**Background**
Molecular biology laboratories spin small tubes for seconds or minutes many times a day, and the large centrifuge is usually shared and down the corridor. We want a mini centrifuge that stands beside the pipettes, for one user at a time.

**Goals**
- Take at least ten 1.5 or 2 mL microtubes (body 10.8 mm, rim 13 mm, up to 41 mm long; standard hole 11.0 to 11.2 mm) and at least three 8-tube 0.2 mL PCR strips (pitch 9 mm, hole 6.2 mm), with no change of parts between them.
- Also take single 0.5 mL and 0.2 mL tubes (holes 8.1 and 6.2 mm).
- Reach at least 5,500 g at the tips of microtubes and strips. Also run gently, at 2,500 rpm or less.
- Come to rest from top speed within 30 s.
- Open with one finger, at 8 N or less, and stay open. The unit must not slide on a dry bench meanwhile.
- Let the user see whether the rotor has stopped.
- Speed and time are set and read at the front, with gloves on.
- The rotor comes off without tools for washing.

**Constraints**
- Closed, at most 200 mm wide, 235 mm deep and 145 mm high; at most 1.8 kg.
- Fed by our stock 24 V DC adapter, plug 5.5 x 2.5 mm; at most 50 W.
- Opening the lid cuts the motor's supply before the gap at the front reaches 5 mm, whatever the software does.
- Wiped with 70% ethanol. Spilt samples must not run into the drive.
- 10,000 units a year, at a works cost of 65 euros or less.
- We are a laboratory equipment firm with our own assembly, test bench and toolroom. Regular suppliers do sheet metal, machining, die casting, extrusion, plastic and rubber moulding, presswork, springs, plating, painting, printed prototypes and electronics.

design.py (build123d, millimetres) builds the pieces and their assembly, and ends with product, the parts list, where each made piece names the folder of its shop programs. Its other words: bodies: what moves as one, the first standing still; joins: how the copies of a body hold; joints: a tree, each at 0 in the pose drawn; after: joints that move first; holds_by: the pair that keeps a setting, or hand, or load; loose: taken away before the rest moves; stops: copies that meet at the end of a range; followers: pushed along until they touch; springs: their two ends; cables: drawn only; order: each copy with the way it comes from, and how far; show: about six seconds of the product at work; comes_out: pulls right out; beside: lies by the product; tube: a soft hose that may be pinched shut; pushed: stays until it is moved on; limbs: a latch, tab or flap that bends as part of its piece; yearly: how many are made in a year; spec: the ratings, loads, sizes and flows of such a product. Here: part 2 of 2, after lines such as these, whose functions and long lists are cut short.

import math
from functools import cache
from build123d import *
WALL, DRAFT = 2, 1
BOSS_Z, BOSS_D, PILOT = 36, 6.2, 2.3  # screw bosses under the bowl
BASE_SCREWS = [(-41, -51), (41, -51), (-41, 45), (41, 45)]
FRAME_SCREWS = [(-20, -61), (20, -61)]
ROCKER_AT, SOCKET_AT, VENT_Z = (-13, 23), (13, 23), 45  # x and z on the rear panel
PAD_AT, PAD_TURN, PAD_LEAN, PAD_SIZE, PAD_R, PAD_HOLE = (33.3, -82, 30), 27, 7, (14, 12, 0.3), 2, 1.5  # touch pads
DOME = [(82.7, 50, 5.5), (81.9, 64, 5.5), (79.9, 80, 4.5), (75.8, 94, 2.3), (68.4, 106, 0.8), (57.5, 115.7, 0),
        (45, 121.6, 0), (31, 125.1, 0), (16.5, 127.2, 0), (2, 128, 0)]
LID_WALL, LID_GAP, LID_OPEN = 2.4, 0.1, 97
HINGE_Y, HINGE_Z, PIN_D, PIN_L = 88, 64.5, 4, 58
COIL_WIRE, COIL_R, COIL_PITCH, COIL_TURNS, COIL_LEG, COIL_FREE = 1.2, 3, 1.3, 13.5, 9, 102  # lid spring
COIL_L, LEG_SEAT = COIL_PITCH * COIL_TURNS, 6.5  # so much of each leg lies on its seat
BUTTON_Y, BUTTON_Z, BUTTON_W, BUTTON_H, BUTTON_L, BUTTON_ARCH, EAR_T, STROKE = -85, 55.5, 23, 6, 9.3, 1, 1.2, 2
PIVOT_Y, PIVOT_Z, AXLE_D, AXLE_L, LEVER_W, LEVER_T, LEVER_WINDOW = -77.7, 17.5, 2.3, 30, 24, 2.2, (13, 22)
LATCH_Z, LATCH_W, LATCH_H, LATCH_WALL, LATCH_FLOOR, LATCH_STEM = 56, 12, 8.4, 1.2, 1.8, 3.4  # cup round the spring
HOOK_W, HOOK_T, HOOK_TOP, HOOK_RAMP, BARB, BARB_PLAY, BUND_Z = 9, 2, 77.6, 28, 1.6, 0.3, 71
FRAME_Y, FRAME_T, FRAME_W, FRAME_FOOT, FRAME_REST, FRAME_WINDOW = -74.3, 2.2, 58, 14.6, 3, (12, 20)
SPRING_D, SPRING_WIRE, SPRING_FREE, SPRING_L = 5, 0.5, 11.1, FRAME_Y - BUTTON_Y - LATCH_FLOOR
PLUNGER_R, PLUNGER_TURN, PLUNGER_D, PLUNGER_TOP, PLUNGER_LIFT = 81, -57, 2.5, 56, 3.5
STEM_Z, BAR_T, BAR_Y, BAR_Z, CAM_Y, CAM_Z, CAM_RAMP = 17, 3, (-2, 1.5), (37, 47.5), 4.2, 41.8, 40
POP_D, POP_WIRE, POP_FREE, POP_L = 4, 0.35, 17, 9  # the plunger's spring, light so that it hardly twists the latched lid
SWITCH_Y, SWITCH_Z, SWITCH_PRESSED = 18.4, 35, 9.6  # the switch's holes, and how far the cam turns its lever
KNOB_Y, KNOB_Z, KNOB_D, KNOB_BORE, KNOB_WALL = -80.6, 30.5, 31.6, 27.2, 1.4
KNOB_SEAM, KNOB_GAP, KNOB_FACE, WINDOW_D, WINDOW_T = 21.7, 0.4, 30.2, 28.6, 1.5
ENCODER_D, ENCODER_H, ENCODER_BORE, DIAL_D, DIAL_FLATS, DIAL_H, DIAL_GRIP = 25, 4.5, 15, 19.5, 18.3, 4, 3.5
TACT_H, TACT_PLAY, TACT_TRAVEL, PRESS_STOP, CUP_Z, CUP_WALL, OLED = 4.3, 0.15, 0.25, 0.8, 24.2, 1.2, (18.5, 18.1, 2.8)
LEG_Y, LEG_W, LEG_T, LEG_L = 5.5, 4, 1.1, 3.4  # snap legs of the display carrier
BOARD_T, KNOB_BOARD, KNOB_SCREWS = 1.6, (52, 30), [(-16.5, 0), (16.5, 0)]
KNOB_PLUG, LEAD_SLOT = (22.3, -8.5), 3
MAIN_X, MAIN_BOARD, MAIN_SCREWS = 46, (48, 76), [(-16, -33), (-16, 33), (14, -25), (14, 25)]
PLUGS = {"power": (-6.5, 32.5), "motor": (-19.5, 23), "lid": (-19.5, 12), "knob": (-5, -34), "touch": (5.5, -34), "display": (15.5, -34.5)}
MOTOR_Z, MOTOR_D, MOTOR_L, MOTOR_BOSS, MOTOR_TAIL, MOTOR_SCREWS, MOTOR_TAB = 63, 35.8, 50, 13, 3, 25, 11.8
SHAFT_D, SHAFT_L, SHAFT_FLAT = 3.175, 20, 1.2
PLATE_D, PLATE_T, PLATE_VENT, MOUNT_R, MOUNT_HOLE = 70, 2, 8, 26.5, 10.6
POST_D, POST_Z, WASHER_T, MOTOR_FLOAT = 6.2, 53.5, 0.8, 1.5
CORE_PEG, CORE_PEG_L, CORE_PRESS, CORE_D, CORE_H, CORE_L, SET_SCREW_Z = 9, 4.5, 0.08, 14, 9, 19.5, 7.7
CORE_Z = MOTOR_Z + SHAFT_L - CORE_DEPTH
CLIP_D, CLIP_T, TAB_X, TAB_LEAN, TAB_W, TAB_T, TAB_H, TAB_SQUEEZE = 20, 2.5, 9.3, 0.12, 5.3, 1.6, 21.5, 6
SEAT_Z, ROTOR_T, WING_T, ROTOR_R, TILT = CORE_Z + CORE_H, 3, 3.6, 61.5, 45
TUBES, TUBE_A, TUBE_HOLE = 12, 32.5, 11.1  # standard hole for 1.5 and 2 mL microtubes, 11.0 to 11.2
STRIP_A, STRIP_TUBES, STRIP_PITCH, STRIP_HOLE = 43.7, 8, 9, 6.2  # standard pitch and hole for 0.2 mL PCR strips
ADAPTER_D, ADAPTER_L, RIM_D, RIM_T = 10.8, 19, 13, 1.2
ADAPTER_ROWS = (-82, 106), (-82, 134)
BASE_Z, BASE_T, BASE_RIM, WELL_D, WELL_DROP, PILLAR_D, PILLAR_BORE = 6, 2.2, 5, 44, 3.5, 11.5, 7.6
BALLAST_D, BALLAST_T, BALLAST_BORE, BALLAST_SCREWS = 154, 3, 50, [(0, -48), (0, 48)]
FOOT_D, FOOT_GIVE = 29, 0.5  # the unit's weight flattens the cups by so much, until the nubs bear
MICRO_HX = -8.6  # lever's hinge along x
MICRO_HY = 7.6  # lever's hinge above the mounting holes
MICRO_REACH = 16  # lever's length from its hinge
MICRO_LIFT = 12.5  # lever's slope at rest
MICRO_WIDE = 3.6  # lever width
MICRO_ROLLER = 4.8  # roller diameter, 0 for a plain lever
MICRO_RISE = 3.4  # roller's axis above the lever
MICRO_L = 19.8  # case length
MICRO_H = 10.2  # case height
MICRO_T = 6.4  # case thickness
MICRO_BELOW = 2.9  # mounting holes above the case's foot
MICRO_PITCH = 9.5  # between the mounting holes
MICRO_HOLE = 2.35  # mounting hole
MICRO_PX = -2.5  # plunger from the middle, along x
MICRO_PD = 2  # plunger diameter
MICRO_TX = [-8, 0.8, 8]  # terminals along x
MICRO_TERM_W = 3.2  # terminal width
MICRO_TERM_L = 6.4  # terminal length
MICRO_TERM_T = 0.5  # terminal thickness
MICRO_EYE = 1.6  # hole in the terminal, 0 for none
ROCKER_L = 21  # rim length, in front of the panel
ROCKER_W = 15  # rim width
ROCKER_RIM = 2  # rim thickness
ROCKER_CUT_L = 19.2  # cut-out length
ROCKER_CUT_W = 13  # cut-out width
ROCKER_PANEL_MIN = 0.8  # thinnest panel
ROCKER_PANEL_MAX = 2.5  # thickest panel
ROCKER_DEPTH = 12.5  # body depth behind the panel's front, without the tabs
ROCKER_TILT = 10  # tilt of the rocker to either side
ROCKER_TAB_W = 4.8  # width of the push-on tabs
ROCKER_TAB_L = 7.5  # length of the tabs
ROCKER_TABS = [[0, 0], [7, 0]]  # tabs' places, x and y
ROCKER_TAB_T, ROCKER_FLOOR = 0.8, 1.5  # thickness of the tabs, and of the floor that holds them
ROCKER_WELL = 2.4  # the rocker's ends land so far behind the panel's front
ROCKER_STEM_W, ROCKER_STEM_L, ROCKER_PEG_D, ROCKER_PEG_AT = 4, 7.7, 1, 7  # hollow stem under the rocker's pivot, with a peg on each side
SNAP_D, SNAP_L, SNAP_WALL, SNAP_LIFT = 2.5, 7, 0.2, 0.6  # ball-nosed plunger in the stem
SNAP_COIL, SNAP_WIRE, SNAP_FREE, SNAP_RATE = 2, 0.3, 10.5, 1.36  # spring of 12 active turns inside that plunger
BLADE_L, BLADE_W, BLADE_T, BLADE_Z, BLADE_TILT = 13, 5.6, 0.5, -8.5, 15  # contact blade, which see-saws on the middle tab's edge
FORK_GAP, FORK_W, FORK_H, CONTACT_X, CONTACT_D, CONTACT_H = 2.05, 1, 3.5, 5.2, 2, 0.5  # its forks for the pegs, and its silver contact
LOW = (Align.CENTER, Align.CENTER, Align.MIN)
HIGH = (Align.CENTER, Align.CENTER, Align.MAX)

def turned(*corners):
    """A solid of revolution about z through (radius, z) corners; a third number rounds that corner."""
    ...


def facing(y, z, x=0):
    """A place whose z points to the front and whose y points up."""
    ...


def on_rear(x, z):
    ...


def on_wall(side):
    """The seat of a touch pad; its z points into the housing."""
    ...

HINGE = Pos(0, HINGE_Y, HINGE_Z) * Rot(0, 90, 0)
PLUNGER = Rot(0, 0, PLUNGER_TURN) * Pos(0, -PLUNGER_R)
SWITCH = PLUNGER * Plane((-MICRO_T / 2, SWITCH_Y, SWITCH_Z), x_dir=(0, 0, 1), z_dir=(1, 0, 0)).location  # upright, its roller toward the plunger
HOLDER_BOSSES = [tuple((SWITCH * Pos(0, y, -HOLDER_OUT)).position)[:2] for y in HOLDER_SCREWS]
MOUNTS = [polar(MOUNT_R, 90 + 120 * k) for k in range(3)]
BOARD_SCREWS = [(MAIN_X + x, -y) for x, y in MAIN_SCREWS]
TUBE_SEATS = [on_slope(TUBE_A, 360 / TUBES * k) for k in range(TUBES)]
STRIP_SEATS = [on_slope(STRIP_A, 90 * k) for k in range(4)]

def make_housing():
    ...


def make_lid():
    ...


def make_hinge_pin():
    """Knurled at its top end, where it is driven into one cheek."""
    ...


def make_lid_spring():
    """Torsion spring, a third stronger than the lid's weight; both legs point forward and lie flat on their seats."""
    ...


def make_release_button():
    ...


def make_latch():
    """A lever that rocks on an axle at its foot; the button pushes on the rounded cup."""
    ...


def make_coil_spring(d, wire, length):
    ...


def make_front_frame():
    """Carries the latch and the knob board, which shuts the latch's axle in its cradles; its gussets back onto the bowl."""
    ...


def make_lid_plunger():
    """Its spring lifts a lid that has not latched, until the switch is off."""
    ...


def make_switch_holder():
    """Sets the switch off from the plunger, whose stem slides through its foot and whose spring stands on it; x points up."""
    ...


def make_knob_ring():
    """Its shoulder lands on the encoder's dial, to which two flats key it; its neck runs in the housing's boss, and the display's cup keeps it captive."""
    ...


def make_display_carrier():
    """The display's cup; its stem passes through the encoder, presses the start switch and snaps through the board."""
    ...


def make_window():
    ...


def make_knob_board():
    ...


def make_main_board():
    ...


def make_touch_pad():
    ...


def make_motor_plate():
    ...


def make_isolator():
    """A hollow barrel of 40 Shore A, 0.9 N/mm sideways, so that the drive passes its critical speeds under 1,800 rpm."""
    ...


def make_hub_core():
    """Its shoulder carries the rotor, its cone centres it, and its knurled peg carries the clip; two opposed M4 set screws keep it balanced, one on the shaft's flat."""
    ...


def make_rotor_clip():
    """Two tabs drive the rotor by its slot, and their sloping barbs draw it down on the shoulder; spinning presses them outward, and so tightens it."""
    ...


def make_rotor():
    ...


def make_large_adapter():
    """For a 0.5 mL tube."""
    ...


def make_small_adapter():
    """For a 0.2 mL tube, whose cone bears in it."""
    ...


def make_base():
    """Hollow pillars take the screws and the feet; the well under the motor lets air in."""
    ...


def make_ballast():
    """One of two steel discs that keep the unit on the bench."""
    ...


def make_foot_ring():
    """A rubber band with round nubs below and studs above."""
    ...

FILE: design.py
@cache
def make_suction_foot():
    """Two barbs on its stem grip in the pillar's bore."""
    r, stem = FOOT_D / 2, PILLAR_BORE / 2 + 0.05
    barbs = [corner for z in (BASE_Z + 1.5, BASE_Z + 4.5) for corner in ((stem, z), (stem + 0.35, z + 0.2), (stem, z + 2))]
    return turned((0, 3), (6, 2.6), (r - 2, 0), (r, 0), (r, 1.5, 0.6), (8, BASE_Z), (stem, BASE_Z), *barbs, (stem - 0.7, BASE_Z + 8), (0, BASE_Z + 8))


# Bought parts


@cache
def make_motor():
    with BuildPart() as motor:
        add(turned((0, -MOTOR_L - MOTOR_TAIL), (MOTOR_BOSS / 2, -MOTOR_L - MOTOR_TAIL), (MOTOR_BOSS / 2, -MOTOR_L), (MOTOR_D / 2, -MOTOR_L), (MOTOR_D / 2, 0, 0.9),
                   (MOTOR_BOSS / 2, 0), (MOTOR_BOSS / 2, 4.5), (SHAFT_D / 2 + 0.02, 4.5), (SHAFT_D / 2 + 0.02, -5.5), (0, -5.5)))
        with Locations((0, 0, -MOTOR_L)), GridLocations(2 * MOTOR_TAB, 0, 2, 1):
            Box(0.4, 3.6, 6, align=HIGH)  # terminals
        with GridLocations(MOTOR_SCREWS, 0, 2, 1):
            Cylinder(1.5, 3.6, align=HIGH, mode=Mode.SUBTRACT)
        with Locations((0, 0, -12)), GridLocations(0, MOTOR_D, 1, 2):
            Box(12.5, 4, 12, mode=Mode.SUBTRACT)  # cooling windows
    return motor.part


@cache
def make_motor_shaft():
    with BuildPart() as shaft:
        add(turned((0, -5.4), (SHAFT_D / 2, -5.4), (SHAFT_D / 2, SHAFT_L), (0, SHAFT_L)))
        with Locations((SHAFT_FLAT + 1, 0, SHAFT_L)):
            Box(2, 4, 14.5, align=HIGH, mode=Mode.SUBTRACT)
    return shaft.part


def make_micro_case():
    top = MICRO_H - MICRO_BELOW
    with BuildPart() as case:
        with Locations((0, top - MICRO_H / 2, MICRO_T / 2)):
            Box(MICRO_L, MICRO_H, MICRO_T)
        chamfer(case.edges().filter_by(Axis.Z), 0.4)
        with Locations((-MICRO_PITCH / 2, 0, MICRO_T / 2), (MICRO_PITCH / 2, 0, MICRO_T / 2)):
            Cylinder(MICRO_HOLE / 2, MICRO_T, mode=Mode.SUBTRACT)
        with Locations((MICRO_PX, top - 1.4, MICRO_T / 2)):
            Box(MICRO_PD + 0.9, 2.8, MICRO_PD + 0.1, mode=Mode.SUBTRACT)  # the plunger's guide
        with Locations((MICRO_HX, MICRO_HY, MICRO_T / 2)):
            Cylinder(0.65, MICRO_WIDE + 0.2, mode=Mode.SUBTRACT)  # groove for the lever's hinge
        with BuildSketch(Plane.XY.offset(MICRO_T - 1.2)):
            with Locations((0, top - MICRO_H / 2)):
                Rectangle(MICRO_L, MICRO_H)
                Rectangle(MICRO_L - 0.4, MICRO_H - 0.4, mode=Mode.SUBTRACT)
        extrude(amount=0.15, mode=Mode.SUBTRACT)  # joint of case and cover
    return case.part


def make_micro_lever():
    under = (MICRO_PX - MICRO_HX) * math.tan(math.radians(MICRO_LIFT)) + MICRO_HY  # the lever's height over the plunger
    foot = MICRO_H - MICRO_BELOW - 1
    with BuildPart() as lever:
        with Locations(Location((MICRO_HX, MICRO_HY, MICRO_T / 2), (0, 0, MICRO_LIFT))):
            Cylinder(0.6, MICRO_WIDE)  # rolled end, the hinge
            with Locations((MICRO_REACH / 2, 0, 0)):
                Box(MICRO_REACH, 0.3, MICRO_WIDE)
            if MICRO_ROLLER:
                with Locations((MICRO_REACH, MICRO_RISE / 2 + 0.3, MICRO_WIDE / 2 - 0.15), (MICRO_REACH, MICRO_RISE / 2 + 0.3, 0.15 - MICRO_WIDE / 2)):
                    Box(2, MICRO_RISE + 0.9, 0.3)  # ears
                with Locations((MICRO_REACH, MICRO_RISE, 0)):
                    Cylinder(MICRO_ROLLER / 2, MICRO_WIDE - 0.6)
                    Cylinder(0.6, MICRO_WIDE + 0.4)
        with Locations(Location((MICRO_PX, (under - 0.1 + foot) / 2, MICRO_T / 2), (90, 0, 0))):
            Cylinder(MICRO_PD / 2, under - 0.1 - foot)  # the plunger, which follows the lever
    return lever.part


def make_micro_terminals():
    with BuildPart() as tabs:
        with Locations(*[(x, -MICRO_BELOW - MICRO_TERM_L / 2, MICRO_T / 2) for x in MICRO_TX]):
            Box(MICRO_TERM_T, MICRO_TERM_L, MICRO_TERM_W)
        if MICRO_EYE:
            with Locations(*[Location((x, -MICRO_BELOW - MICRO_TERM_L + 2.2, MICRO_T / 2), (0, 90, 0)) for x in MICRO_TX]):
                Cylinder(MICRO_EYE / 2, 2, mode=Mode.SUBTRACT)
    return tabs.part


@cache
def make_encoder():
    r = ENCODER_BORE / 2
    return turned((r, 0), (ENCODER_D / 2, 0), (ENCODER_D / 2, ENCODER_H), (r + 0.8, ENCODER_H), (r + 0.8, ENCODER_H + DIAL_H), (r, ENCODER_H + DIAL_H))


@cache
def make_encoder_dial():
    with BuildPart() as dial:
        with BuildSketch(Plane.XY.offset(ENCODER_H + 0.05)):
            Circle(DIAL_D / 2)
            Rectangle(DIAL_D, DIAL_FLATS, mode=Mode.INTERSECT)
            Circle(ENCODER_BORE / 2 + 0.85, mode=Mode.SUBTRACT)
        extrude(amount=DIAL_H - 0.05)
    return dial.part


@cache
def make_start_switch():
    with BuildPart() as body:
        Box(6, 6, 3.5, align=LOW)
        with GridLocations(0, 4.5, 1, 2):
            Box(9, 0.7, 0.3, align=LOW)
        with Locations((0, 0, 2.2)):
            Cylinder(1.85, 2, align=LOW, mode=Mode.SUBTRACT)
    return body.part


@cache
def make_start_plunger():
    return turned((0, 2.7), (1.75, 2.7), (1.75, TACT_H, 0.15), (0, TACT_H))


@cache
def make_display():
    with BuildPart() as display:
        Box(*OLED, align=LOW)
        fillet(display.edges().filter_by(Axis.Z), 1.5)
    return display.part


def on_blade(side):
    """The middle of the contact blade's underside in the power switch; side is 1 for off and -1 for on."""
    return Pos(0, 0, BLADE_Z) * Rot(0, side * BLADE_TILT, 0)


def make_rocker_housing():
    half, floor = ROCKER_TAB_T / 2, ROCKER_FLOOR - ROCKER_DEPTH
    with BuildPart() as housing:
        with Locations((0, 0, ROCKER_RIM / 2)):
            Box(ROCKER_L, ROCKER_W, ROCKER_RIM)
        fillet(housing.edges().filter_by(Axis.Z), 1)
        chamfer(housing.faces().sort_by(Axis.Z)[-1].edges(), 0.5)
        with Locations((0, 0, -ROCKER_DEPTH / 2)):
            Box(ROCKER_CUT_L - 0.3, ROCKER_CUT_W - 0.3, ROCKER_DEPTH)
        with BuildSketch(Plane.XZ):  # snap wedges at both ends; their slopes take every panel thickness
            end = ROCKER_CUT_L / 2 - 0.2
            Polygon((end, -ROCKER_PANEL_MIN), (end + 0.75, -ROCKER_PANEL_MAX - 0.4), (end, -ROCKER_DEPTH * 0.65), align=None)
            mirror(about=Plane.YZ)
        extrude(amount=ROCKER_CUT_W * 0.22, both=True)
        with Locations((0, 0, -ROCKER_WELL)):  # well for the rocker
            Box(ROCKER_CUT_L - 2.3, ROCKER_CUT_W - 1.7, ROCKER_L, align=(Align.CENTER, Align.CENTER, Align.MIN), mode=Mode.SUBTRACT)
        with Locations(Location((0, 0, ROCKER_RIM / 2), (90, 0, 0))):
            Cylinder(0.65, ROCKER_CUT_W - 0.8, mode=Mode.SUBTRACT)  # the rocker's pivots snap in here
        with Locations(*[(x, y, -ROCKER_DEPTH - ROCKER_TAB_L / 2) for x, y in ROCKER_TABS]):
            Box(ROCKER_TAB_T, ROCKER_TAB_W, ROCKER_TAB_L)
        with Locations(*[Location((x, y, -ROCKER_DEPTH - ROCKER_TAB_L * 0.6), (0, 90, 0)) for x, y in ROCKER_TABS]):
            Cylinder(ROCKER_TAB_W / 7, 2, mode=Mode.SUBTRACT)
        with Locations((0, 0, floor)):  # chamber that locates the blade
            Box(BLADE_L + 0.2, BLADE_W + 0.4, ROCKER_DEPTH, align=LOW, mode=Mode.SUBTRACT)
        with BuildSketch(Plane.XZ):  # the middle tab ends in an edge under the blade
            Polygon((-half, floor), (half, floor), (half, BLADE_Z - half), (0, BLADE_Z), (-half, BLADE_Z - half), align=None)
        extrude(amount=ROCKER_TAB_W / 2, both=True)
        with Locations(on_blade(-1) * Pos(BLADE_L / 2, 0, BLADE_T + CONTACT_H)):  # the outer tab rises in the wall and is bent over the blade's contact
            Box(BLADE_L - 2 * CONTACT_X + CONTACT_D, ROCKER_TAB_W, ROCKER_TAB_T, align=LOW)
        with Locations(on_blade(1) * Pos(BLADE_L / 2, 0)):  # rest for the open blade
            Box(2 * CONTACT_D, ROCKER_TAB_W, ROCKER_FLOOR, align=HIGH)
    return housing.part


def make_rocker_rocker():
    r, slope = ROCKER_CUT_L / 2 - 1.3, math.tan(math.radians(ROCKER_TILT))
    top = ROCKER_RIM / 2 + 0.3  # height of the V's bottom above the pivot
    with BuildPart() as level:
        with BuildSketch(Plane.XZ):
            Circle(r)
            Polygon((0, top), (r, top + r * slope), (r, -2), (-r, -2), (-r, top + r * slope), align=None, mode=Mode.INTERSECT)
        extrude(amount=ROCKER_CUT_W / 2 - 1, both=True)
        with Locations(Location((0, 0, 0), (90, 0, 0))):
            Cylinder(0.6, ROCKER_CUT_W - 0.9)
        Box(ROCKER_STEM_W, ROCKER_STEM_W, ROCKER_STEM_L, align=HIGH)
        with Locations(facing(0, -ROCKER_PEG_AT)):
            Cylinder(ROCKER_PEG_D / 2, BLADE_W)
        Cylinder(SNAP_D / 2 + 0.05, ROCKER_DEPTH, align=HIGH, mode=Mode.SUBTRACT)
        with BuildSketch(Plane(Location((0.55 * r, 0, top + 0.55 * r * slope), (0, -ROCKER_TILT, 0)))):
            Rectangle(r * 0.4, 0.6)  # I: on
        extrude(amount=-0.2, mode=Mode.SUBTRACT)
        with BuildSketch(Plane(Location((-0.55 * r, 0, top + 0.55 * r * slope), (0, ROCKER_TILT, 0)))):
            Circle(r * 0.2)  # O: off
            Circle(r * 0.2 - 0.5, mode=Mode.SUBTRACT)
        extrude(amount=-0.2, mode=Mode.SUBTRACT)
    with BuildPart() as rocker:
        with Locations(Location((0, 0, ROCKER_RIM / 2), (0, -ROCKER_TILT, 0))):
            add(level.part)
    return rocker.part


def make_rocker_plunger():
    """Its spring presses it on the greased blade, which it tips over with a click as it passes the middle; its nose is centred on the origin."""
    r = SNAP_D / 2
    with BuildPart() as plunger:
        Sphere(r, arc_size2=0, align=HIGH)
        Cylinder(r, SNAP_L - r, align=LOW)
        Cylinder(r - SNAP_WALL, SNAP_L, align=LOW, mode=Mode.SUBTRACT)
    return plunger.part


def make_rocker_blade():
    """The rocker's pegs have play in its forks, and force it over should the contact stick."""
    with BuildPart() as blade:
        Box(BLADE_L, BLADE_W, BLADE_T, align=LOW)
        with GridLocations(FORK_GAP + FORK_W, BLADE_W - BLADE_T, 2, 2):
            Box(FORK_W, BLADE_T, FORK_H, align=LOW)
        with Locations((CONTACT_X, 0, BLADE_T)):
            Cylinder(CONTACT_D / 2, CONTACT_H, align=LOW)
    return blade.part


@cache
def make_socket():
    with BuildPart() as socket:
        Cylinder(6, 14, align=HIGH)
        Box(12, 11, 28, mode=Mode.INTERSECT)
        add(turned((0, 0), (6.9, 0), (6.9, 2, 0.5), (0, 2)))
        add(turned((1.2, -8), (3.15, -8), (3.15, 2), (0, 2), (0, 1), (1.2, 1)), mode=Mode.SUBTRACT)
        with Locations((0, 0, -14)), GridLocations(0, 4, 1, 3):
            Box(2.2, 0.4, 4.5, align=HIGH)
    return socket.part


@cache
def make_socket_nut():
    with BuildPart() as nut:
        with BuildSketch(Plane.XY.offset(-WALL)):
            RegularPolygon(7, 6, major_radius=False, rotation=30)
            Circle(6, mode=Mode.SUBTRACT)
        extrude(amount=-4.3)
    return nut.part


@cache
def make_screw(d, length, head, high, point=0):
    """A pan head screw with a cross recess; tapping screws have a point."""
    with BuildPart() as screw:
        add(turned((0, -length), (d / 10 if point else d / 2 - 0.4, -length), (d / 2, (point or 0.4) - length), (d / 2, 0), (head / 2, 0), (head / 2, high, high / 2), (0, high)))
        with Locations((0, 0, high)), PolarLocations(0, 2, angular_range=180):
            Box(d, d / 4, high / 2, align=HIGH, mode=Mode.SUBTRACT)
    return screw.part


@cache
def make_button_screw():
    with BuildPart() as screw:
        add(turned((0, -5), (1.15, -5), (1.5, -4.6), (1.5, 0), (2.85, 0), (2.85, 0.4), (1.9, 1.65, 1), (0, 1.65)))
        with BuildSketch(Plane.XY.offset(1.65)):
            RegularPolygon(1, 6, major_radius=False)
        extrude(amount=-1.1, mode=Mode.SUBTRACT)
    return screw.part


@cache
def make_set_screw():
    with BuildPart() as screw:
        add(turned((0, -5), (1.55, -5), (2, -4.5), (2, 0), (0, 0)))
        with BuildSketch():
            RegularPolygon(1, 6, major_radius=False)
        extrude(amount=-2, mode=Mode.SUBTRACT)
    return screw.part


@cache
def make_lock_nut():
    with BuildPart() as nut:
        with BuildSketch():
            RegularPolygon(3.5, 6, major_radius=False)
        extrude(amount=3.2)
        Cylinder(3.3, 5, align=LOW)
        Hole(2)
    return nut.part


@cache
def make_washer():
    return turned((1.85, 0), (5.5, 0), (5.5, WASHER_T), (1.85, WASHER_T))


@cache
def make_microtube():
    """A capped 1.5 mL tube, with the underside of its rim on z = 0."""
    with BuildPart() as tube:
        add(turned((0, -37.8), (1.8, -37.8, 1.5), (5.3, -19.8), (5.4, 0), (6.5, 0), (6.5, 2.2), (0, 2.2)))
        with Locations((7.3, 0, 0.6)):
            Box(3, 4, 1.6, align=LOW)  # the cap's hinge
    return tube.part


@cache
def make_pcr_strip():
    """Eight capped 0.2 mL tubes on a web."""
    with BuildPart() as strip:
        with GridLocations(0, STRIP_PITCH, 1, STRIP_TUBES):
            add(turned((0, -20), (1.3, -20, 1.1), (2.95, -9), (3, 0), (3.5, 0), (3.5, 1.6), (0, 1.6)))
        with Locations((0, 0, 0.4)):
            Box(2.4, STRIP_PITCH * (STRIP_TUBES - 1), 0.8, align=LOW)
    return strip.part


KNOB = facing(KNOB_Y, KNOB_Z)
KNOB_PCB = KNOB * Pos(0, 0, -BOARD_T)
MAIN_PCB = Pos(MAIN_X, 0, BOSS_Z) * Rot(180, 0, 0)
SWITCH_HINGE = MICRO_HX, MICRO_HY, MICRO_T / 2
ROCKER, SOCKET = on_rear(*ROCKER_AT), on_rear(*SOCKET_AT)
SNAP_FITTED = ((ROCKER_RIM / 2 - BLADE_Z) * math.cos(math.radians(BLADE_TILT)) - BLADE_T - SNAP_D / 2) / math.cos(math.radians(ROCKER_TILT + BLADE_TILT))
SNAP = ROCKER * Pos(0, 0, ROCKER_RIM / 2) * Rot(0, -ROCKER_TILT, 0) * Pos(0, 0, -SNAP_FITTED)  # the plunger's nose on the open blade
ROTOR, CLIP = Pos(0, 0, SEAT_Z), Pos(0, 0, CORE_Z + CLIP_T)
LARGE_ROW, SMALL_ROW = ([Pos(x + 14 * (k % 6), y + 14 * (k // 6), RIM_T) for k in range(TUBES)] for x, y in ADAPTER_ROWS)
UPWARD = Rot(180, 0, 0)

if __name__ == "__main__":
    tapping = make_screw(2.9, 9.5, 5.5, 2.4, 2.3)
    assembly = Compound(children=[
        Location() * make_housing(),  # Housing-1
        Location() * make_lid(),  # Lid-1
        HINGE * Pos(0, 0, -PIN_L / 2) * make_hinge_pin(),  # Hinge pin-1
        Pos(-COIL_L / 2, HINGE_Y, HINGE_Z) * make_lid_spring(),  # Lid spring-1
        facing(BUTTON_Y, BUTTON_Z) * make_release_button(),  # Release button-1
        facing(PIVOT_Y, PIVOT_Z) * make_latch(),  # Latch-1
        facing(FRAME_Y, LATCH_Z) * make_coil_spring(SPRING_D, SPRING_WIRE, SPRING_L),  # Latch spring-1
        facing(FRAME_Y, KNOB_Z) * make_front_frame(),  # Front frame-1
        *[Pos(x, y, BOSS_Z - FRAME_T) * UPWARD * tapping for x, y in FRAME_SCREWS],  # Frame screw
        PLUNGER * make_lid_plunger(),  # Lid plunger-1
        PLUNGER * Pos(0, 0, BAR_Z[0] - POP_L) * make_coil_spring(POP_D, POP_WIRE, POP_L),  # Plunger spring-1
        SWITCH * make_switch_holder(),  # Switch holder-1
        *[Pos(x, y, BOSS_Z - FRAME_T) * UPWARD * tapping for x, y in HOLDER_BOSSES],  # Holder screw
        SWITCH * make_micro_case(),  # Lid switch-1
        SWITCH * Pos(SWITCH_HINGE) * Rot(0, 0, -SWITCH_PRESSED) * Pos(SWITCH_HINGE).inverse() * make_micro_lever(),  # Lid switch lever-1
        SWITCH * make_micro_terminals(),  # Lid switch terminals-1
        *[SWITCH * Pos(side * MICRO_PITCH / 2, 0, MICRO_T) * make_screw(2.2, 13, 4.2, 1.8, 1.8) for side in (-1, 1)],  # Switch screw
        KNOB_PCB * make_knob_board(),  # Knob board-1
        *[KNOB * Pos(x, y) * make_screw(2.2, 6.5, 4.2, 1.8, 1.8) for x, y in KNOB_SCREWS],  # Knob board screw
        KNOB * make_encoder(),  # Encoder-1
        KNOB * make_encoder_dial(),  # Encoder dial-1
        KNOB * make_start_switch(),  # Start switch-1
        KNOB * make_start_plunger(),  # Start switch plunger-1
        KNOB * make_knob_ring(),  # Knob ring-1
        KNOB * make_display_carrier(),  # Display carrier-1
        KNOB * Pos(0, 0, CUP_Z + CUP_WALL) * make_display(),  # Display-1
        KNOB * Pos(0, 0, KNOB_FACE - WINDOW_T) * make_window(),  # Window-1
        *[on_wall(side) * make_touch_pad() for side in (-1, 1)],  # Touch pad
        MAIN_PCB * make_main_board(),  # Main board-1
        *[Pos(x, y, BOSS_Z - BOARD_T) * UPWARD * tapping for x, y in BOARD_SCREWS],  # Board screw
        ROCKER * make_rocker_housing(),  # Power switch-1
        ROCKER * make_rocker_rocker(),  # Power rocker-1
        SNAP * make_rocker_plunger(),  # Rocker plunger-1
        SNAP * make_coil_spring(SNAP_COIL, SNAP_WIRE, SNAP_FITTED),  # Rocker spring-1
        ROCKER * on_blade(1) * make_rocker_blade(),  # Contact blade-1
        SOCKET * make_socket(),  # DC socket-1
        SOCKET * make_socket_nut(),  # Socket nut-1
        Pos(0, 0, MOTOR_Z) * make_motor(),  # Motor-1
        Pos(0, 0, MOTOR_Z) * Rot(0, 0, 90) * make_motor_shaft(),  # Motor shaft-1
        Pos(0, 0, MOTOR_Z) * make_motor_plate(),  # Motor plate-1
        *[Pos(side * MOTOR_SCREWS / 2, 0, MOTOR_Z + PLATE_T) * make_button_screw() for side in (-1, 1)],  # Motor screw
        *[Pos(x, y, POST_Z) * make_isolator() for x, y in MOUNTS],  # Isolator
        *[Pos(x, y, POST_Z - WASHER_T) * make_washer() for x, y in MOUNTS],  # Mount washer
        *[Pos(x, y, POST_Z - WASHER_T) * UPWARD * tapping for x, y in MOUNTS],  # Mount screw
        Pos(0, 0, CORE_Z) * make_hub_core(),  # Hub core-1
        Pos(0, SHAFT_FLAT + 5, CORE_Z + SET_SCREW_Z) * Rot(-90, 0, 0) * make_set_screw(),  # Set screw-1
        facing(-SHAFT_D / 2 - 5, CORE_Z + SET_SCREW_Z) * make_set_screw(),  # Set screw-2
        CLIP * make_rotor_clip(),  # Rotor clip-1
        ROTOR * make_rotor(),  # Rotor-1
        *[ROTOR * seat * make_microtube() for seat in TUBE_SEATS],  # Microtube
        *[ROTOR * seat * Pos(0, 0, -0.1) * make_pcr_strip() for seat in STRIP_SEATS],  # PCR strip
        *[place * UPWARD * make_large_adapter() for place in LARGE_ROW],  # Large adapter
        *[place * UPWARD * make_small_adapter() for place in SMALL_ROW],  # Small adapter
        Location() * make_base(),  # Base-1
        *[Pos(0, 0, BASE_Z + BASE_T + k * BALLAST_T) * make_ballast() for k in range(2)],  # Ballast
        *[Pos(x, y, BASE_Z) * UPWARD * make_screw(4, 16, 8, 3.1) for x, y in BALLAST_SCREWS],  # Ballast screw
        *[Pos(x, y, BASE_Z + BASE_T + 2 * BALLAST_T) * make_lock_nut() for x, y in BALLAST_SCREWS],  # Ballast nut
        *[Pos(x, y, BOSS_Z - BASE_T) * UPWARD * tapping for x, y in BASE_SCREWS],  # Base screw
        Location() * make_foot_ring(),  # Foot ring-1
        *[Pos(x, y) * make_suction_foot() for x, y in BASE_SCREWS],  # Suction foot
    ])


def at(place, *point):
    return [round(v, 2) for v in (place * Pos(*point)).position]


def way(place, *direction):
    return [round(v, 4) for v in (place * Pos(*direction)).position - place.position]


def copies(name, count):
    return [f"{name}-{k + 1}" for k in range(count)]


def made(folder, material, finish, **more):
    return {"folder": folder, "material": material, "finish": finish, **more}


def bought(name, material, finish, grams, **more):
    return {"bought": name, "material": material, "finish": finish, "grams": grams, **more}


def lead(d, colour, *points):
    """A wire through points; it heads from the point before to the point after."""
    near = zip(points[:1] + points, points, points[1:] + points[-1:])
    return {"d": d, "finish": f"{colour} plastic", "through": [["frame", list(p), list((Vector(b) - Vector(a)).normalized())] for a, p, b in near]}


def plug(name, along=0, across=0):
    """Where a wire meets its plug on the main board, and a point straight under it."""
    x, y = PLUGS[name]
    return [at(MAIN_PCB, x + along, y + across, BOARD_T + rise) for rise in (0, 14)]


def put(names, direction, travel, **more):
    return {"put": [names] if isinstance(names, str) else names, "from": direction, "travel": travel, **more}


def act(name, joint, grip, point, by, *curve):
    """What a hand does; the curve is the joint's value against N, or N mm on the knob."""
    return {"act": name, "joint": joint, "from": curve[0][0], "to": curve[-1][0], "grip": grip, "at": point, "hold": "Housing-1", "by": by,
            "curve": [list(step) for step in curve], "source": "worked"}


UP, DOWN, FRONT, REAR = [0, 0, 1], [0, 0, -1], [0, -1, 0], [0, 1, 0]
MOTOR = "brushed DC motor 545, 24 V 35 W, 13000 rpm, suppressed, shaft 3.175 x 20 with flat"  # the 540 can, with winding and shaft to order
LID_SWITCH = "subminiature microswitch with lever, roller, 20 x 10, 5 A, solder"
ENCODER = "hollow-shaft rotary encoder 25 mm, bore 15, 20 detents of 15 N mm"
TACT = "tactile switch 6 x 6 x 4.3, surface mount, 3.5 N"
POWER = f"rectangular rocker switch 21 x 15, cut-out 19.2 x 13, 1-pole, 6 A, 3 N; its spring {SNAP_WIRE} x {SNAP_COIL}, free length {SNAP_FREE}, {SNAP_RATE} N/mm"
JACK = "panel DC power socket for a 5.5 x 2.5 plug, M12, 24 V 5 A"
CLICK, ROCK = TACT_PLAY + TACT_TRAVEL, 2 * ROCKER_TILT
LATCH_TURN = round(math.degrees(math.atan((FRAME_Y - PIVOT_Y - LEVER_T / 2) / (LATCH_Z + LATCH_H / 2 - PIVOT_Z))), 2)

OPEN = {"release": STROKE, "lid": LID_OPEN}
TUBE, STRIP = ROTOR * TUBE_SEATS[9], ROTOR * STRIP_SEATS[0]
LID_TOP = [0, -DOME[7][0], DOME[7][1]]
TAB_Z = MOTOR_Z - MOTOR_L - 5
ADAPTERS = copies("Large adapter", TUBES) + copies("Small adapter", TUBES)

product = {
    "name": "Digital mini centrifuge",
    "yearly": 10000,
    "pieces": {
        "Housing": made("housing", "ABS", "white plastic"),
        "Lid": made("lid", "PC", "#101010 clear smoked plastic"),
        "Hinge pin": made("hinge_pin", "stainless steel 304", "stainless steel"),
        "Lid spring": made("lid_spring", "stainless spring steel 301", "stainless steel"),
        "Release button": made("release_button", "ABS", "#55585a plastic"),
        "Latch": made("latch", "acetal (POM)", "black plastic"),
        "Latch spring": made("latch_spring", "stainless spring steel 301", "stainless steel"),
        "Front frame": made("front_frame", "ABS", "black plastic"),
        "Lid plunger": made("lid_plunger", "acetal (POM)", "black plastic"),
        "Plunger spring": made("plunger_spring", "stainless spring steel 301", "stainless steel"),
        "Switch holder": made("switch_holder", "ABS", "black plastic"),
        "Knob ring": made("knob_ring", "ABS", "white plastic"),
        "Display carrier": made("display_carrier", "ABS", "black plastic"),
        "Window": made("window", "PC", "#101010 clear smoked plastic"),
        "Knob board": made("knob_board", "FR4", "green"),
        "Main board": made("main_board", "FR4", "green"),
        "Touch pad": made("touch_pad", "brass C260", "brass"),
        "Motor plate": made("motor_plate", "galvanised steel DX51D", "zinc steel"),
        "Isolator": made("isolator", "silicone", "grey rubber"),
        "Hub core": made("hub_core", "aluminium 6061-T6", "black anodised aluminium"),
        "Rotor clip": made("rotor_clip", "acetal (POM)", "black plastic"),
        "Rotor": made("rotor", "PA6-GF30", "black plastic"),
        "Large adapter": made("large_adapter", "PP", "white plastic"),
        "Small adapter": made("small_adapter", "PP", "white plastic"),
        "Base": made("base", "ABS", "black plastic"),
        "Ballast": made("ballast", "galvanised steel DX51D", "zinc steel"),
        "Foot ring": made("foot_ring", "rubber EPDM", "black rubber"),
        "Suction foot": made("suction_foot", "rubber EPDM", "black rubber"),
        "Motor": bought(MOTOR, "steel", "zinc steel", 165,
                        threads=[{"male": False, "d": 3, "pitch": 0.5, "from": [x, 0, 0], "to": [x, 0, -3]} for x in (-MOTOR_SCREWS / 2, MOTOR_SCREWS / 2)]),
        "Motor shaft": bought(MOTOR, "steel", "steel", 2),
        "Lid switch": bought(LID_SWITCH, "pbt", "black plastic", 1.3),
        "Lid switch lever": bought(LID_SWITCH, "stainless steel 301", "stainless steel", 0.25),
        "Lid switch terminals": bought(LID_SWITCH, "brass", "silver-plated", 0.28),
        "Encoder": bought(ENCODER, "pbt", "black plastic", 3),
        "Encoder dial": bought(ENCODER, "pom", "grey plastic", 0.5),
        "Start switch": bought(TACT, "pa6", "black plastic", 0.25),
        "Start switch plunger": bought(TACT, "pom", "grey plastic", 0.025),
        "Display": bought("OLED display module 0.66 inch, 64 x 48, I2C, 5 V 0.1 W, with 4-way 0.5 mm flat flex", "glass", "black glass", 2),
        "Power switch": bought(POWER, "pa66", "black plastic", 2.3),
        "Power rocker": bought(POWER, "pa66", "black plastic", 0.9),
        "Rocker plunger": bought(POWER, "brass, nickel-plated", "nickel", 0.1),
        "Rocker spring": bought(POWER, "spring steel", "steel", 0.04),
        "Contact blade": bought(POWER, "brass", "silver-plated", 0.35),
        "DC socket": bought(JACK, "pa6, glass-filled", "black plastic", 2.6, threads=[{"male": True, "d": 12, "pitch": 1, "from": [0, 0, -14], "to": [0, 0, 0]}]),
        "Socket nut": bought(JACK, "brass, nickel-plated", "nickel", 2, threads=[{"male": False, "d": 12, "pitch": 1, "from": [0, 0, -6.3], "to": [0, 0, -WALL]}]),
        **{name: {"bought": "TAPPING 2.9x9.5"} for name in ("Frame screw", "Holder screw", "Board screw", "Mount screw", "Base screw")},
        "Knob board screw": {"bought": "TAPPING 2.2x6.5"},
        "Switch screw": {"bought": "TAPPING 2.2x13"},
        "Motor screw": {"bought": "ISO7380 M3x5"},  # also locked with thread glue
        "Ballast screw": {"bought": "ISO7045 M4x16"},
        "Ballast nut": {"bought": "ISO10511 M4"},
        "Set screw": {"bought": "ISO4026 M4x5"},  # also locked with thread glue
        "Mount washer": bought("large or penny washer ISO7093 M3.5, 11 x 0.8, zinc steel", "steel", "zinc steel", 0.5),
        "Microtube": bought("microtube 1.5 mL with snap cap", "PP", "clear", 1, prop=True),
        "PCR strip": bought("PCR strip of 8 tubes, 0.2 mL, capped", "PP", "clear", 1.4, prop=True),
    },
    "bodies": {
        "frame": ["Housing-1"],
        "lid": ["Lid-1"],
        "release": ["Release button-1"],
        "latch": ["Latch-1"],
        "lid plunger": ["Lid plunger-1"],
        "switch lever": ["Lid switch lever-1"],
        "knob": ["Knob ring-1", "Encoder dial-1"],
        "display": ["Display carrier-1", "Display-1", "Window-1"],
        "plunger": ["Start switch plunger-1"],
        "rocker": ["Power rocker-1"],
        "rocker plunger": ["Rocker plunger-1"],
        "blade": ["Contact blade-1"],
        "spindle": ["Motor shaft-1", "Hub core-1", "Set screw-1", "Set screw-2", "Rotor clip-1"],
        "rotor": ["Rotor-1", *[c for c in copies("Microtube", TUBES) if c != "Microtube-10"], *copies("PCR strip", 4)[1:]],
        "tube": ["Microtube-10"],
        "strip": ["PCR strip-1"],
    },
    "joins": [
        ["Hinge pin-1", "Housing-1", "press"], ["Power switch-1", "Housing-1", "snap"],
        ["Encoder-1", "Knob board-1", "solder"], ["Start switch-1", "Knob board-1", "solder"], ["Knob ring-1", "Encoder dial-1", "press"],
        ["Display-1", "Display carrier-1", "glue"], ["Window-1", "Display carrier-1", "glue"], ["Rotor clip-1", "Hub core-1", "press"],
        ["Foot ring-1", "Base-1", "snap"],
        *[[c, "Housing-1", "glue"] for c in copies("Touch pad", 2)],
        *[[c, "Base-1", "press"] for c in copies("Suction foot", 4)],
        *[[c, "Rotor-1", "rests"] for c in copies("Microtube", TUBES) + copies("PCR strip", 4) if c not in ("Microtube-10", "PCR strip-1")],
    ],
    "joints": [
        {"name": "release", "type": "slide", "on": "frame", "moves": "release", "at": [0, BUTTON_Y, BUTTON_Z], "axis": REAR, "range": [0, STROKE]},
        {"name": "latch", "type": "hinge", "on": "frame", "moves": "latch", "at": [0, PIVOT_Y, PIVOT_Z], "axis": [-1, 0, 0], "range": [0, LATCH_TURN]},
        # The button is needed only to open: on shutting, the lid's sill pushes the hook aside by itself
        {"name": "lid", "type": "hinge", "on": "frame", "moves": "lid", "at": [0, HINGE_Y, HINGE_Z], "axis": [-1, 0, 0], "range": [0, LID_OPEN], "after": {"release": STROKE}},
        {"name": "lid plunger", "type": "slide", "on": "frame", "moves": "lid plunger", "at": at(PLUNGER, 0, 0, CAM_Z), "axis": UP, "range": [0, PLUNGER_LIFT]},
        {"name": "lid switch", "type": "hinge", "on": "frame", "moves": "switch lever", "at": at(SWITCH, *SWITCH_HINGE), "axis": way(SWITCH, 0, 0, -1), "range": [-SWITCH_PRESSED, 10.5 - SWITCH_PRESSED]},
        {"name": "knob", "type": "hinge", "on": "frame", "moves": "knob", "at": [0, KNOB_Y, KNOB_Z], "axis": REAR, "holds_by": ["Encoder-1", "Encoder dial-1"]},
        {"name": "start", "type": "slide", "on": "frame", "moves": "display", "at": [0, KNOB_Y, KNOB_Z], "axis": REAR, "range": [0, CLICK]},  # the bar gives 0.4 more, until the feet land
        {"name": "start switch", "type": "slide", "on": "frame", "moves": "plunger", "at": [0, KNOB_Y, KNOB_Z], "axis": REAR, "range": [0, TACT_TRAVEL]},
        {"name": "power", "type": "hinge", "on": "frame", "moves": "rocker", "at": at(ROCKER, 0, 0, 1), "axis": way(ROCKER, 0, 1, 0), "range": [0, ROCK],
         "holds_by": ["Rocker plunger-1", "Contact blade-1"]},
        {"name": "rocker plunger", "type": "slide", "on": "rocker", "moves": "rocker plunger", "at": at(SNAP, 0, 0, 0), "axis": way(SNAP, 0, 0, 1), "range": [0, SNAP_LIFT]},
        {"name": "blade", "type": "hinge", "on": "frame", "moves": "blade", "at": at(ROCKER, 0, 0, BLADE_Z), "axis": way(ROCKER, 0, -1, 0), "range": [0, 2 * BLADE_TILT]},
        {"name": "spin", "type": "hinge", "on": "frame", "moves": "spindle", "at": [0, 0, MOTOR_Z], "axis": UP},
        # Seated, the barbs keep the rotor down; the tabs are squeezed only to take it off, and snap by themselves when it goes on
        {"name": "rotor lift", "type": "slide", "on": "spindle", "moves": "rotor", "at": [0, 0, SEAT_Z], "axis": UP, "range": [0, 30], "comes_out": True, "holds_by": "hand",
         "after": {**OPEN, "right tab": TAB_SQUEEZE, "left tab": TAB_SQUEEZE}},
        {"name": "tube", "type": "slide", "on": "rotor", "moves": "tube", "at": at(TUBE, 0, 0, 0), "axis": way(TUBE, 0, 0, 1), "range": [0, 40], "loose": True, "after": OPEN},
        {"name": "strip", "type": "slide", "on": "rotor", "moves": "strip", "at": at(STRIP, 0, 0, 0), "axis": way(STRIP, 0, 0, 1), "range": [0, 22], "loose": True, "after": OPEN},
    ],
    "limbs": [{"name": name, "of": "Rotor clip-1", "box": [[min(side * 7, side * 12), -3.5, 0.7], [max(side * 7, side * 12), 3.5, TAB_H + 1]],
               "at": at(CLIP, side * (TAB_X - TAB_T / 2), 0, 0.7), "axis": [0, -side, 0], "range": [0, TAB_SQUEEZE], "after": OPEN} for name, side in (("right tab", 1), ("left tab", -1))]
    # The legs bend only when they are snapped through the board
    + [{"name": name, "of": "Display carrier-1", "box": [[-3, min(side * 4, side * 8), -4], [3, max(side * 4, side * 8), TACT_H - 0.2]],
        "at": at(KNOB, 0, side * (LEG_Y + LEG_T / 2), TACT_H), "axis": [side, 0, 0], "range": [0, 4.5]} for name, side in (("upper leg", 1), ("lower leg", -1))],
    "stops": [
        {"joint": "lid", "at": 0, "between": ["Lid-1", "Housing-1"]},
        {"joint": "lid", "at": LID_OPEN, "between": ["Lid-1", "Housing-1"]},
        {"joint": "release", "at": 0, "between": ["Release button-1", "Housing-1"]},
        {"joint": "release", "at": STROKE, "between": ["Release button-1", "Front frame-1"]},
        {"joint": "latch", "at": LATCH_TURN, "between": ["Latch-1", "Front frame-1"]},
        {"joint": "lid plunger", "at": PLUNGER_LIFT, "between": ["Lid plunger-1", "Housing-1"]},
        {"joint": "start", "at": 0, "between": ["upper leg", "Knob board-1"]},
        *[{"joint": "power", "at": end, "between": ["Power rocker-1", "Power switch-1"]} for end in (0, ROCK)],
        *[{"joint": "blade", "at": end, "between": ["Contact blade-1", "Power switch-1"]} for end in (0, 2 * BLADE_TILT)],
        {"joint": "rotor lift", "at": 0, "between": ["Rotor-1", "Hub core-1"]},
    ],
    "followers": [
        {"joint": "latch", "between": ["Latch-1", "Release button-1"], "toward": -1},
        {"joint": "lid plunger", "between": ["Lid plunger-1", "Lid-1"], "toward": 1},
        {"joint": "lid switch", "between": ["Lid switch lever-1", "Lid plunger-1"], "toward": -1},
        {"joint": "start switch", "between": ["Start switch plunger-1", "Display carrier-1"], "toward": -1},
        {"joint": "blade", "between": ["Contact blade-1", "Power rocker-1"], "pushed": True},  # a free blade snaps over ahead of the pegs
        {"joint": "rocker plunger", "between": ["Rocker plunger-1", "Contact blade-1"], "toward": -1},
    ],
    "springs": [
        {"copy": "Latch spring-1", "from": ["frame", [0, FRAME_Y, LATCH_Z]], "to": ["latch", [0, FRAME_Y - SPRING_L, LATCH_Z]]},
        {"copy": "Plunger spring-1", "from": ["frame", at(PLUNGER, 0, 0, BAR_Z[0] - POP_L)], "to": ["lid plunger", at(PLUNGER, 0, 0, BAR_Z[0])]},
        {"copy": "Rocker spring-1", "from": ["rocker", at(SNAP, 0, 0, SNAP_FITTED)], "to": ["rocker plunger", at(SNAP, 0, 0, 0)]},
        {"copy": "Lid spring-1", "from": ["frame", [-COIL_L / 2, HINGE_Y - COIL_LEG, HINGE_Z - COIL_R]], "to": ["lid", [COIL_L / 2, HINGE_Y - COIL_LEG, HINGE_Z + COIL_R]]},
    ],
    "cables": [  # the socket is fed by a separate 24 V mains adapter
        lead(1.5, "red", at(SOCKET, 0, 0, -18), at(SOCKET, -2, 0, -27), at(ROCKER, 12, 0, -32), at(ROCKER, 7, 0, -27), at(ROCKER, 7, 0, -19.5)),  # centre pin
        lead(1.5, "red", at(ROCKER, 0, 0, -19.5), at(ROCKER, 0, 0, -33), (-6, 36, 20), (18, 20, 19), (27, -18, 18), *plug("power", -2)[::-1]),
        lead(1.5, "black", at(SOCKET, 0, -4, -18), at(SOCKET, 0, -4, -30), (25, 20, 19), (31, -18, 18), *plug("power", 2)[::-1]),  # sleeve
        lead(1.5, "red", (MOTOR_TAB, 0, TAB_Z), (18.5, -4, 10.3), (20, -8, 17), (23, -15, 19), *plug("motor", 0, -1.25)[::-1]),
        lead(1.5, "black", (-MOTOR_TAB, 0, TAB_Z), (-11, -12, 9.5), (3, -20, 11), (10, -19, 17.5), (19, -23, 19), *plug("motor", 0, 1.25)[::-1]),
        *[lead(1.3, colour, at(SWITCH, x, -8.5, MICRO_T / 2), at(SWITCH, 0.6 * x - 3, -17, MICRO_T / 2 + 2), (-20, -30 - 2 * k, 25), (0, -32 - 2 * k, 21), *plug("lid", 0, 2.5 * (k - 1))[::-1])
          for k, (colour, x) in enumerate(zip(("orange", "red", "blue"), MICRO_TX))],
        *[lead(0.7, "grey", at(KNOB, KNOB_PLUG[0], KNOB_PLUG[1] + k, 1.5), at(KNOB, 30, KNOB_PLUG[1] + k, 0.5), (36, -66, 22 + k), (52, -58, 21 + k), (58, -35, 20 + k),
               (54 + k, 10, 20 + k / 2), *plug("knob", 2 * k)[::-1]) for k in range(-2, 3)],  # five cores to the knob board
        lead(0.8, "white", at(KNOB, 0, -4, CUP_Z + CUP_WALL), at(KNOB, 2.8, -4, 7), at(KNOB, 3.1, -4.6, 4), at(KNOB, 3.5, -6, 0.3), at(KNOB, 3.8, -6.4, -2.3),
             at(KNOB, 4, -6.5, -9), (14, -60, 18), (30, -62, 17), (55, -59, 17), (62, -35, 18), (66, 10, 18), (63, 42, 24), at(MAIN_PCB, PLUGS["display"][0], -42, BOARD_T + 2),
             at(MAIN_PCB, *PLUGS["display"], BOARD_T + 1)),
        # The touch pads' leads are soldered on before the pads are stuck in, and share one plug
        *[lead(0.8, "white", at(on_wall(side), 0, 0, PAD_SIZE[2]), at(on_wall(side), 0, 0, 4), (side * 33, -70, 27), *across, (50 + side, -42, 25), (49 + side, 10, 17),
               *plug("touch", side)[::-1]) for side, across in ((-1, [(-24, -55, 25), (0, -56, 26), (26, -46, 25)]), (1, [(28, -52, 27)]))],
    ],
    "order": [
        {"put": ["Housing-1"]},
        {"group": "drive", "steps": [
            {"put": ["Motor-1", "Motor shaft-1"]}, put("Motor plate-1", UP, 25), put(copies("Motor screw", 2), UP, 10), put(copies("Isolator", 3), UP, 12),
            {"group": "hub", "steps": [{"put": ["Hub core-1"]}, put("Rotor clip-1", DOWN, 30)]},
            put("@hub", UP, 20), put("Set screw-1", REAR, 12), put("Set screw-2", FRONT, 12)]},
        put("@drive", DOWN, 95), put(copies("Mount washer", 3), DOWN, 60), put(copies("Mount screw", 3), DOWN, 70),
        put("Touch pad-1", way(on_wall(-1), 0, 0, 1), 10), put("Touch pad-2", way(on_wall(1), 0, 0, 1), 10),
        {"put": ["Release button-1"], "path": [[0, 9, 0], [0, 0, -60]]},
        {"group": "front", "steps": [
            {"put": ["Front frame-1"]}, put("Latch spring-1", FRONT, 15), put("Latch-1", FRONT, 20),
            {"group": "controls", "steps": [{"put": ["Knob board-1"]}, put(["Start switch-1", "Start switch plunger-1"], FRONT, 10), put(["Encoder-1", "Encoder dial-1"], FRONT, 10)]},
            put("@controls", FRONT, 15), put(copies("Knob board screw", 2), FRONT, 15)]},
        put("@front", DOWN, 75), put(copies("Frame screw", 2), DOWN, 45),
        {"group": "interlock", "steps": [
            {"put": ["Switch holder-1"]}, put("Plunger spring-1", way(SWITCH, 0, 0, 1), 10), put("Lid plunger-1", UP, 30),
            put(["Lid switch-1", "Lid switch lever-1", "Lid switch terminals-1"], way(SWITCH, 0, 0, 1), 10), put(copies("Switch screw", 2), way(SWITCH, 0, 0, 1), 15)]},
        put("@interlock", DOWN, 55), put(copies("Holder screw", 2), DOWN, 45),
        put("Knob ring-1", FRONT, 25),
        {"group": "screen", "steps": [{"put": ["Display carrier-1"]}, put("Display-1", FRONT, 10), put("Window-1", FRONT, 10)]},
        put("@screen", FRONT, 40),
        put(["Power switch-1", "Power rocker-1", "Rocker plunger-1", "Rocker spring-1", "Contact blade-1"], way(ROCKER, 0, 0, 1), 25),
        put("DC socket-1", way(SOCKET, 0, 0, 1), 25), put("Socket nut-1", way(SOCKET, 0, 0, -1), 20),
        put("Main board-1", DOWN, 40), put(copies("Board screw", 4), DOWN, 45),
        {"group": "bottom", "steps": [{"put": ["Base-1"]}, put("Ballast-1", UP, 35), put("Ballast-2", UP, 35),
                                      put(copies("Ballast screw", 2), DOWN, 20), put(copies("Ballast nut", 2), UP, 15), put("Foot ring-1", DOWN, 10)]},
        put("@bottom", DOWN, 40), put(copies("Base screw", 4), DOWN, 50), put(copies("Suction foot", 4), DOWN, 15),
        put("Rotor-1", UP, 25),
        # The user loads tubes and strips later, with the lid open
        *[put(c, way(ROTOR * seat, 0, 0, 1), 40) for c, seat in zip(copies("Microtube", TUBES), TUBE_SEATS)],
        *[put(c, way(ROTOR * seat, 0, 0, 1), 22) for c, seat in zip(copies("PCR strip", 4), STRIP_SEATS)],
        # The spring goes in slack and is wound up by the lid before the pin is driven; the latch rocks aside on its axle
        put("Lid spring-1", UP, 15), put("Lid-1", UP, 60, aside={"Latch-1": [0, BARB + 0.3, 0]}), put("Hinge pin-1", [1, 0, 0], 70),
        put(ADAPTERS, UP, 25),
    ],
    "beside": ADAPTERS,
    "show": [
        {"move": {"release": STROKE}, "seconds": 0.4}, {"move": {"lid": LID_OPEN}, "seconds": 1}, {"move": {"release": 0}, "seconds": 0.2},
        {"move": {"tube": 40}, "seconds": 0.5}, {"move": {"tube": 0}, "seconds": 0.5},
        {"move": {"release": STROKE}, "seconds": 0.2}, {"move": {"lid": 0}, "seconds": 1}, {"move": {"release": 0}, "seconds": 0.2},
        {"move": {"power": ROCK}, "seconds": 0.2}, {"light": True, "seconds": 0.2}, {"move": {"knob": 144}, "seconds": 0.6},
        {"move": {"start": CLICK}, "seconds": 0.2}, {"move": {"start": 0}, "seconds": 0.2}, {"move": {"spin": 2160}, "seconds": 2.5, "steady": True},
    ],
    "spec": {
        "size": [180, 210, 130], "grams": 1500, "volts": 24, "watts": 40, "rpm": 10000, "rcf": 6708, "range_c": [5, 35], "meets": ["water", "ethanol"],  # rcf at the microtubes' tips, 60 mm out
        "wetted": ["Microtube-1", "PCR strip-1"],
        "mates": [["Rotor-1", "tube 1.5 hole"], ["Rotor-1", "tube 2 hole"], ["Rotor-1", "pitch 9"], ["Large adapter-1", "tube 0.5 hole"], ["Small adapter-1", "tube 0.2 hole"]],
        "acts": [
            act("rock power switch", "power", "Power rocker-1", at(ROCKER, 6, 0, 4.6), ["Rocker spring-1", ["Rocker plunger-1", "Contact blade-1"]],
                (0, 3), (6.5, 2.5), (10, 0.7), (13.5, -0.5), (19.5, -0.9), (ROCK, 3)),
            act("press lid release", "release", "Release button-1", [0, BUTTON_Y - BUTTON_L, BUTTON_Z], ["Latch spring-1", ["Latch-1", "Lid-1"]],
                (0, 3.5), (1.1, 4.9), (1.2, 4.6), (STROKE, 5.6)),
            act("let lid rise", "lid", "Lid-1", LID_TOP, ["Lid spring-1", "Plunger spring-1", "damping grease"], (0, -2.1), (1.5, -1.3), (1.6, -0.25), (45, -0.2), (LID_OPEN, -0.3)),
            act("squeeze rotor tab", "right tab", "Rotor clip-1", at(CLIP, TAB_X, 0, TAB_H - 1), ["right tab"], (0, 1), (TAB_SQUEEZE, 5)),
            act("lift rotor", "rotor lift", "Rotor-1", at(STRIP, 4, 0, -1), [["Rotor-1", "Hub core-1"]], (0, 0.8), (30, 0.8)),
            act("tube from hole", "tube", "Microtube-10", at(TUBE, 0, 0, 1.1), [["Microtube-10", "Rotor-1"]], (0, 0.02), (20, 0.02), (40, 0.01)),
            act("strip from holes", "strip", "PCR strip-1", at(STRIP, 0, STRIP_PITCH / 2, 0.8), [["PCR strip-1", "Rotor-1"]], (0, 0.02), (10, 0.02), (22, 0.01)),
            act("shut lid", "lid", "Lid-1", LID_TOP, ["Lid spring-1", "Latch spring-1", "Plunger spring-1", ["Latch-1", "Lid-1"], "lever of the lid switch"],
                (LID_OPEN, 0.4), (45, 0.3), (1.8, 0.3), (1.5, 4.2), (0.6, 6.8), (0.5, 3.2), (0.1, 3), (0, 2.1)),
            act("knob detent", "knob", "Knob ring-1", at(KNOB, KNOB_D / 2, 0, KNOB_FACE - 4), ["detent spring of the bought encoder"], (0, 2), (4.5, 15), (9, 2), (13.5, -11), (18, 2)),
            act("key press", "start", "Window-1", at(KNOB, 0, 0, KNOB_FACE), ["dome of the bought start switch"], (0, 0.1), (TACT_PLAY, 0.1), (0.3, 3.5), (0.37, 2), (CLICK, 4)),
        ],
    },
}
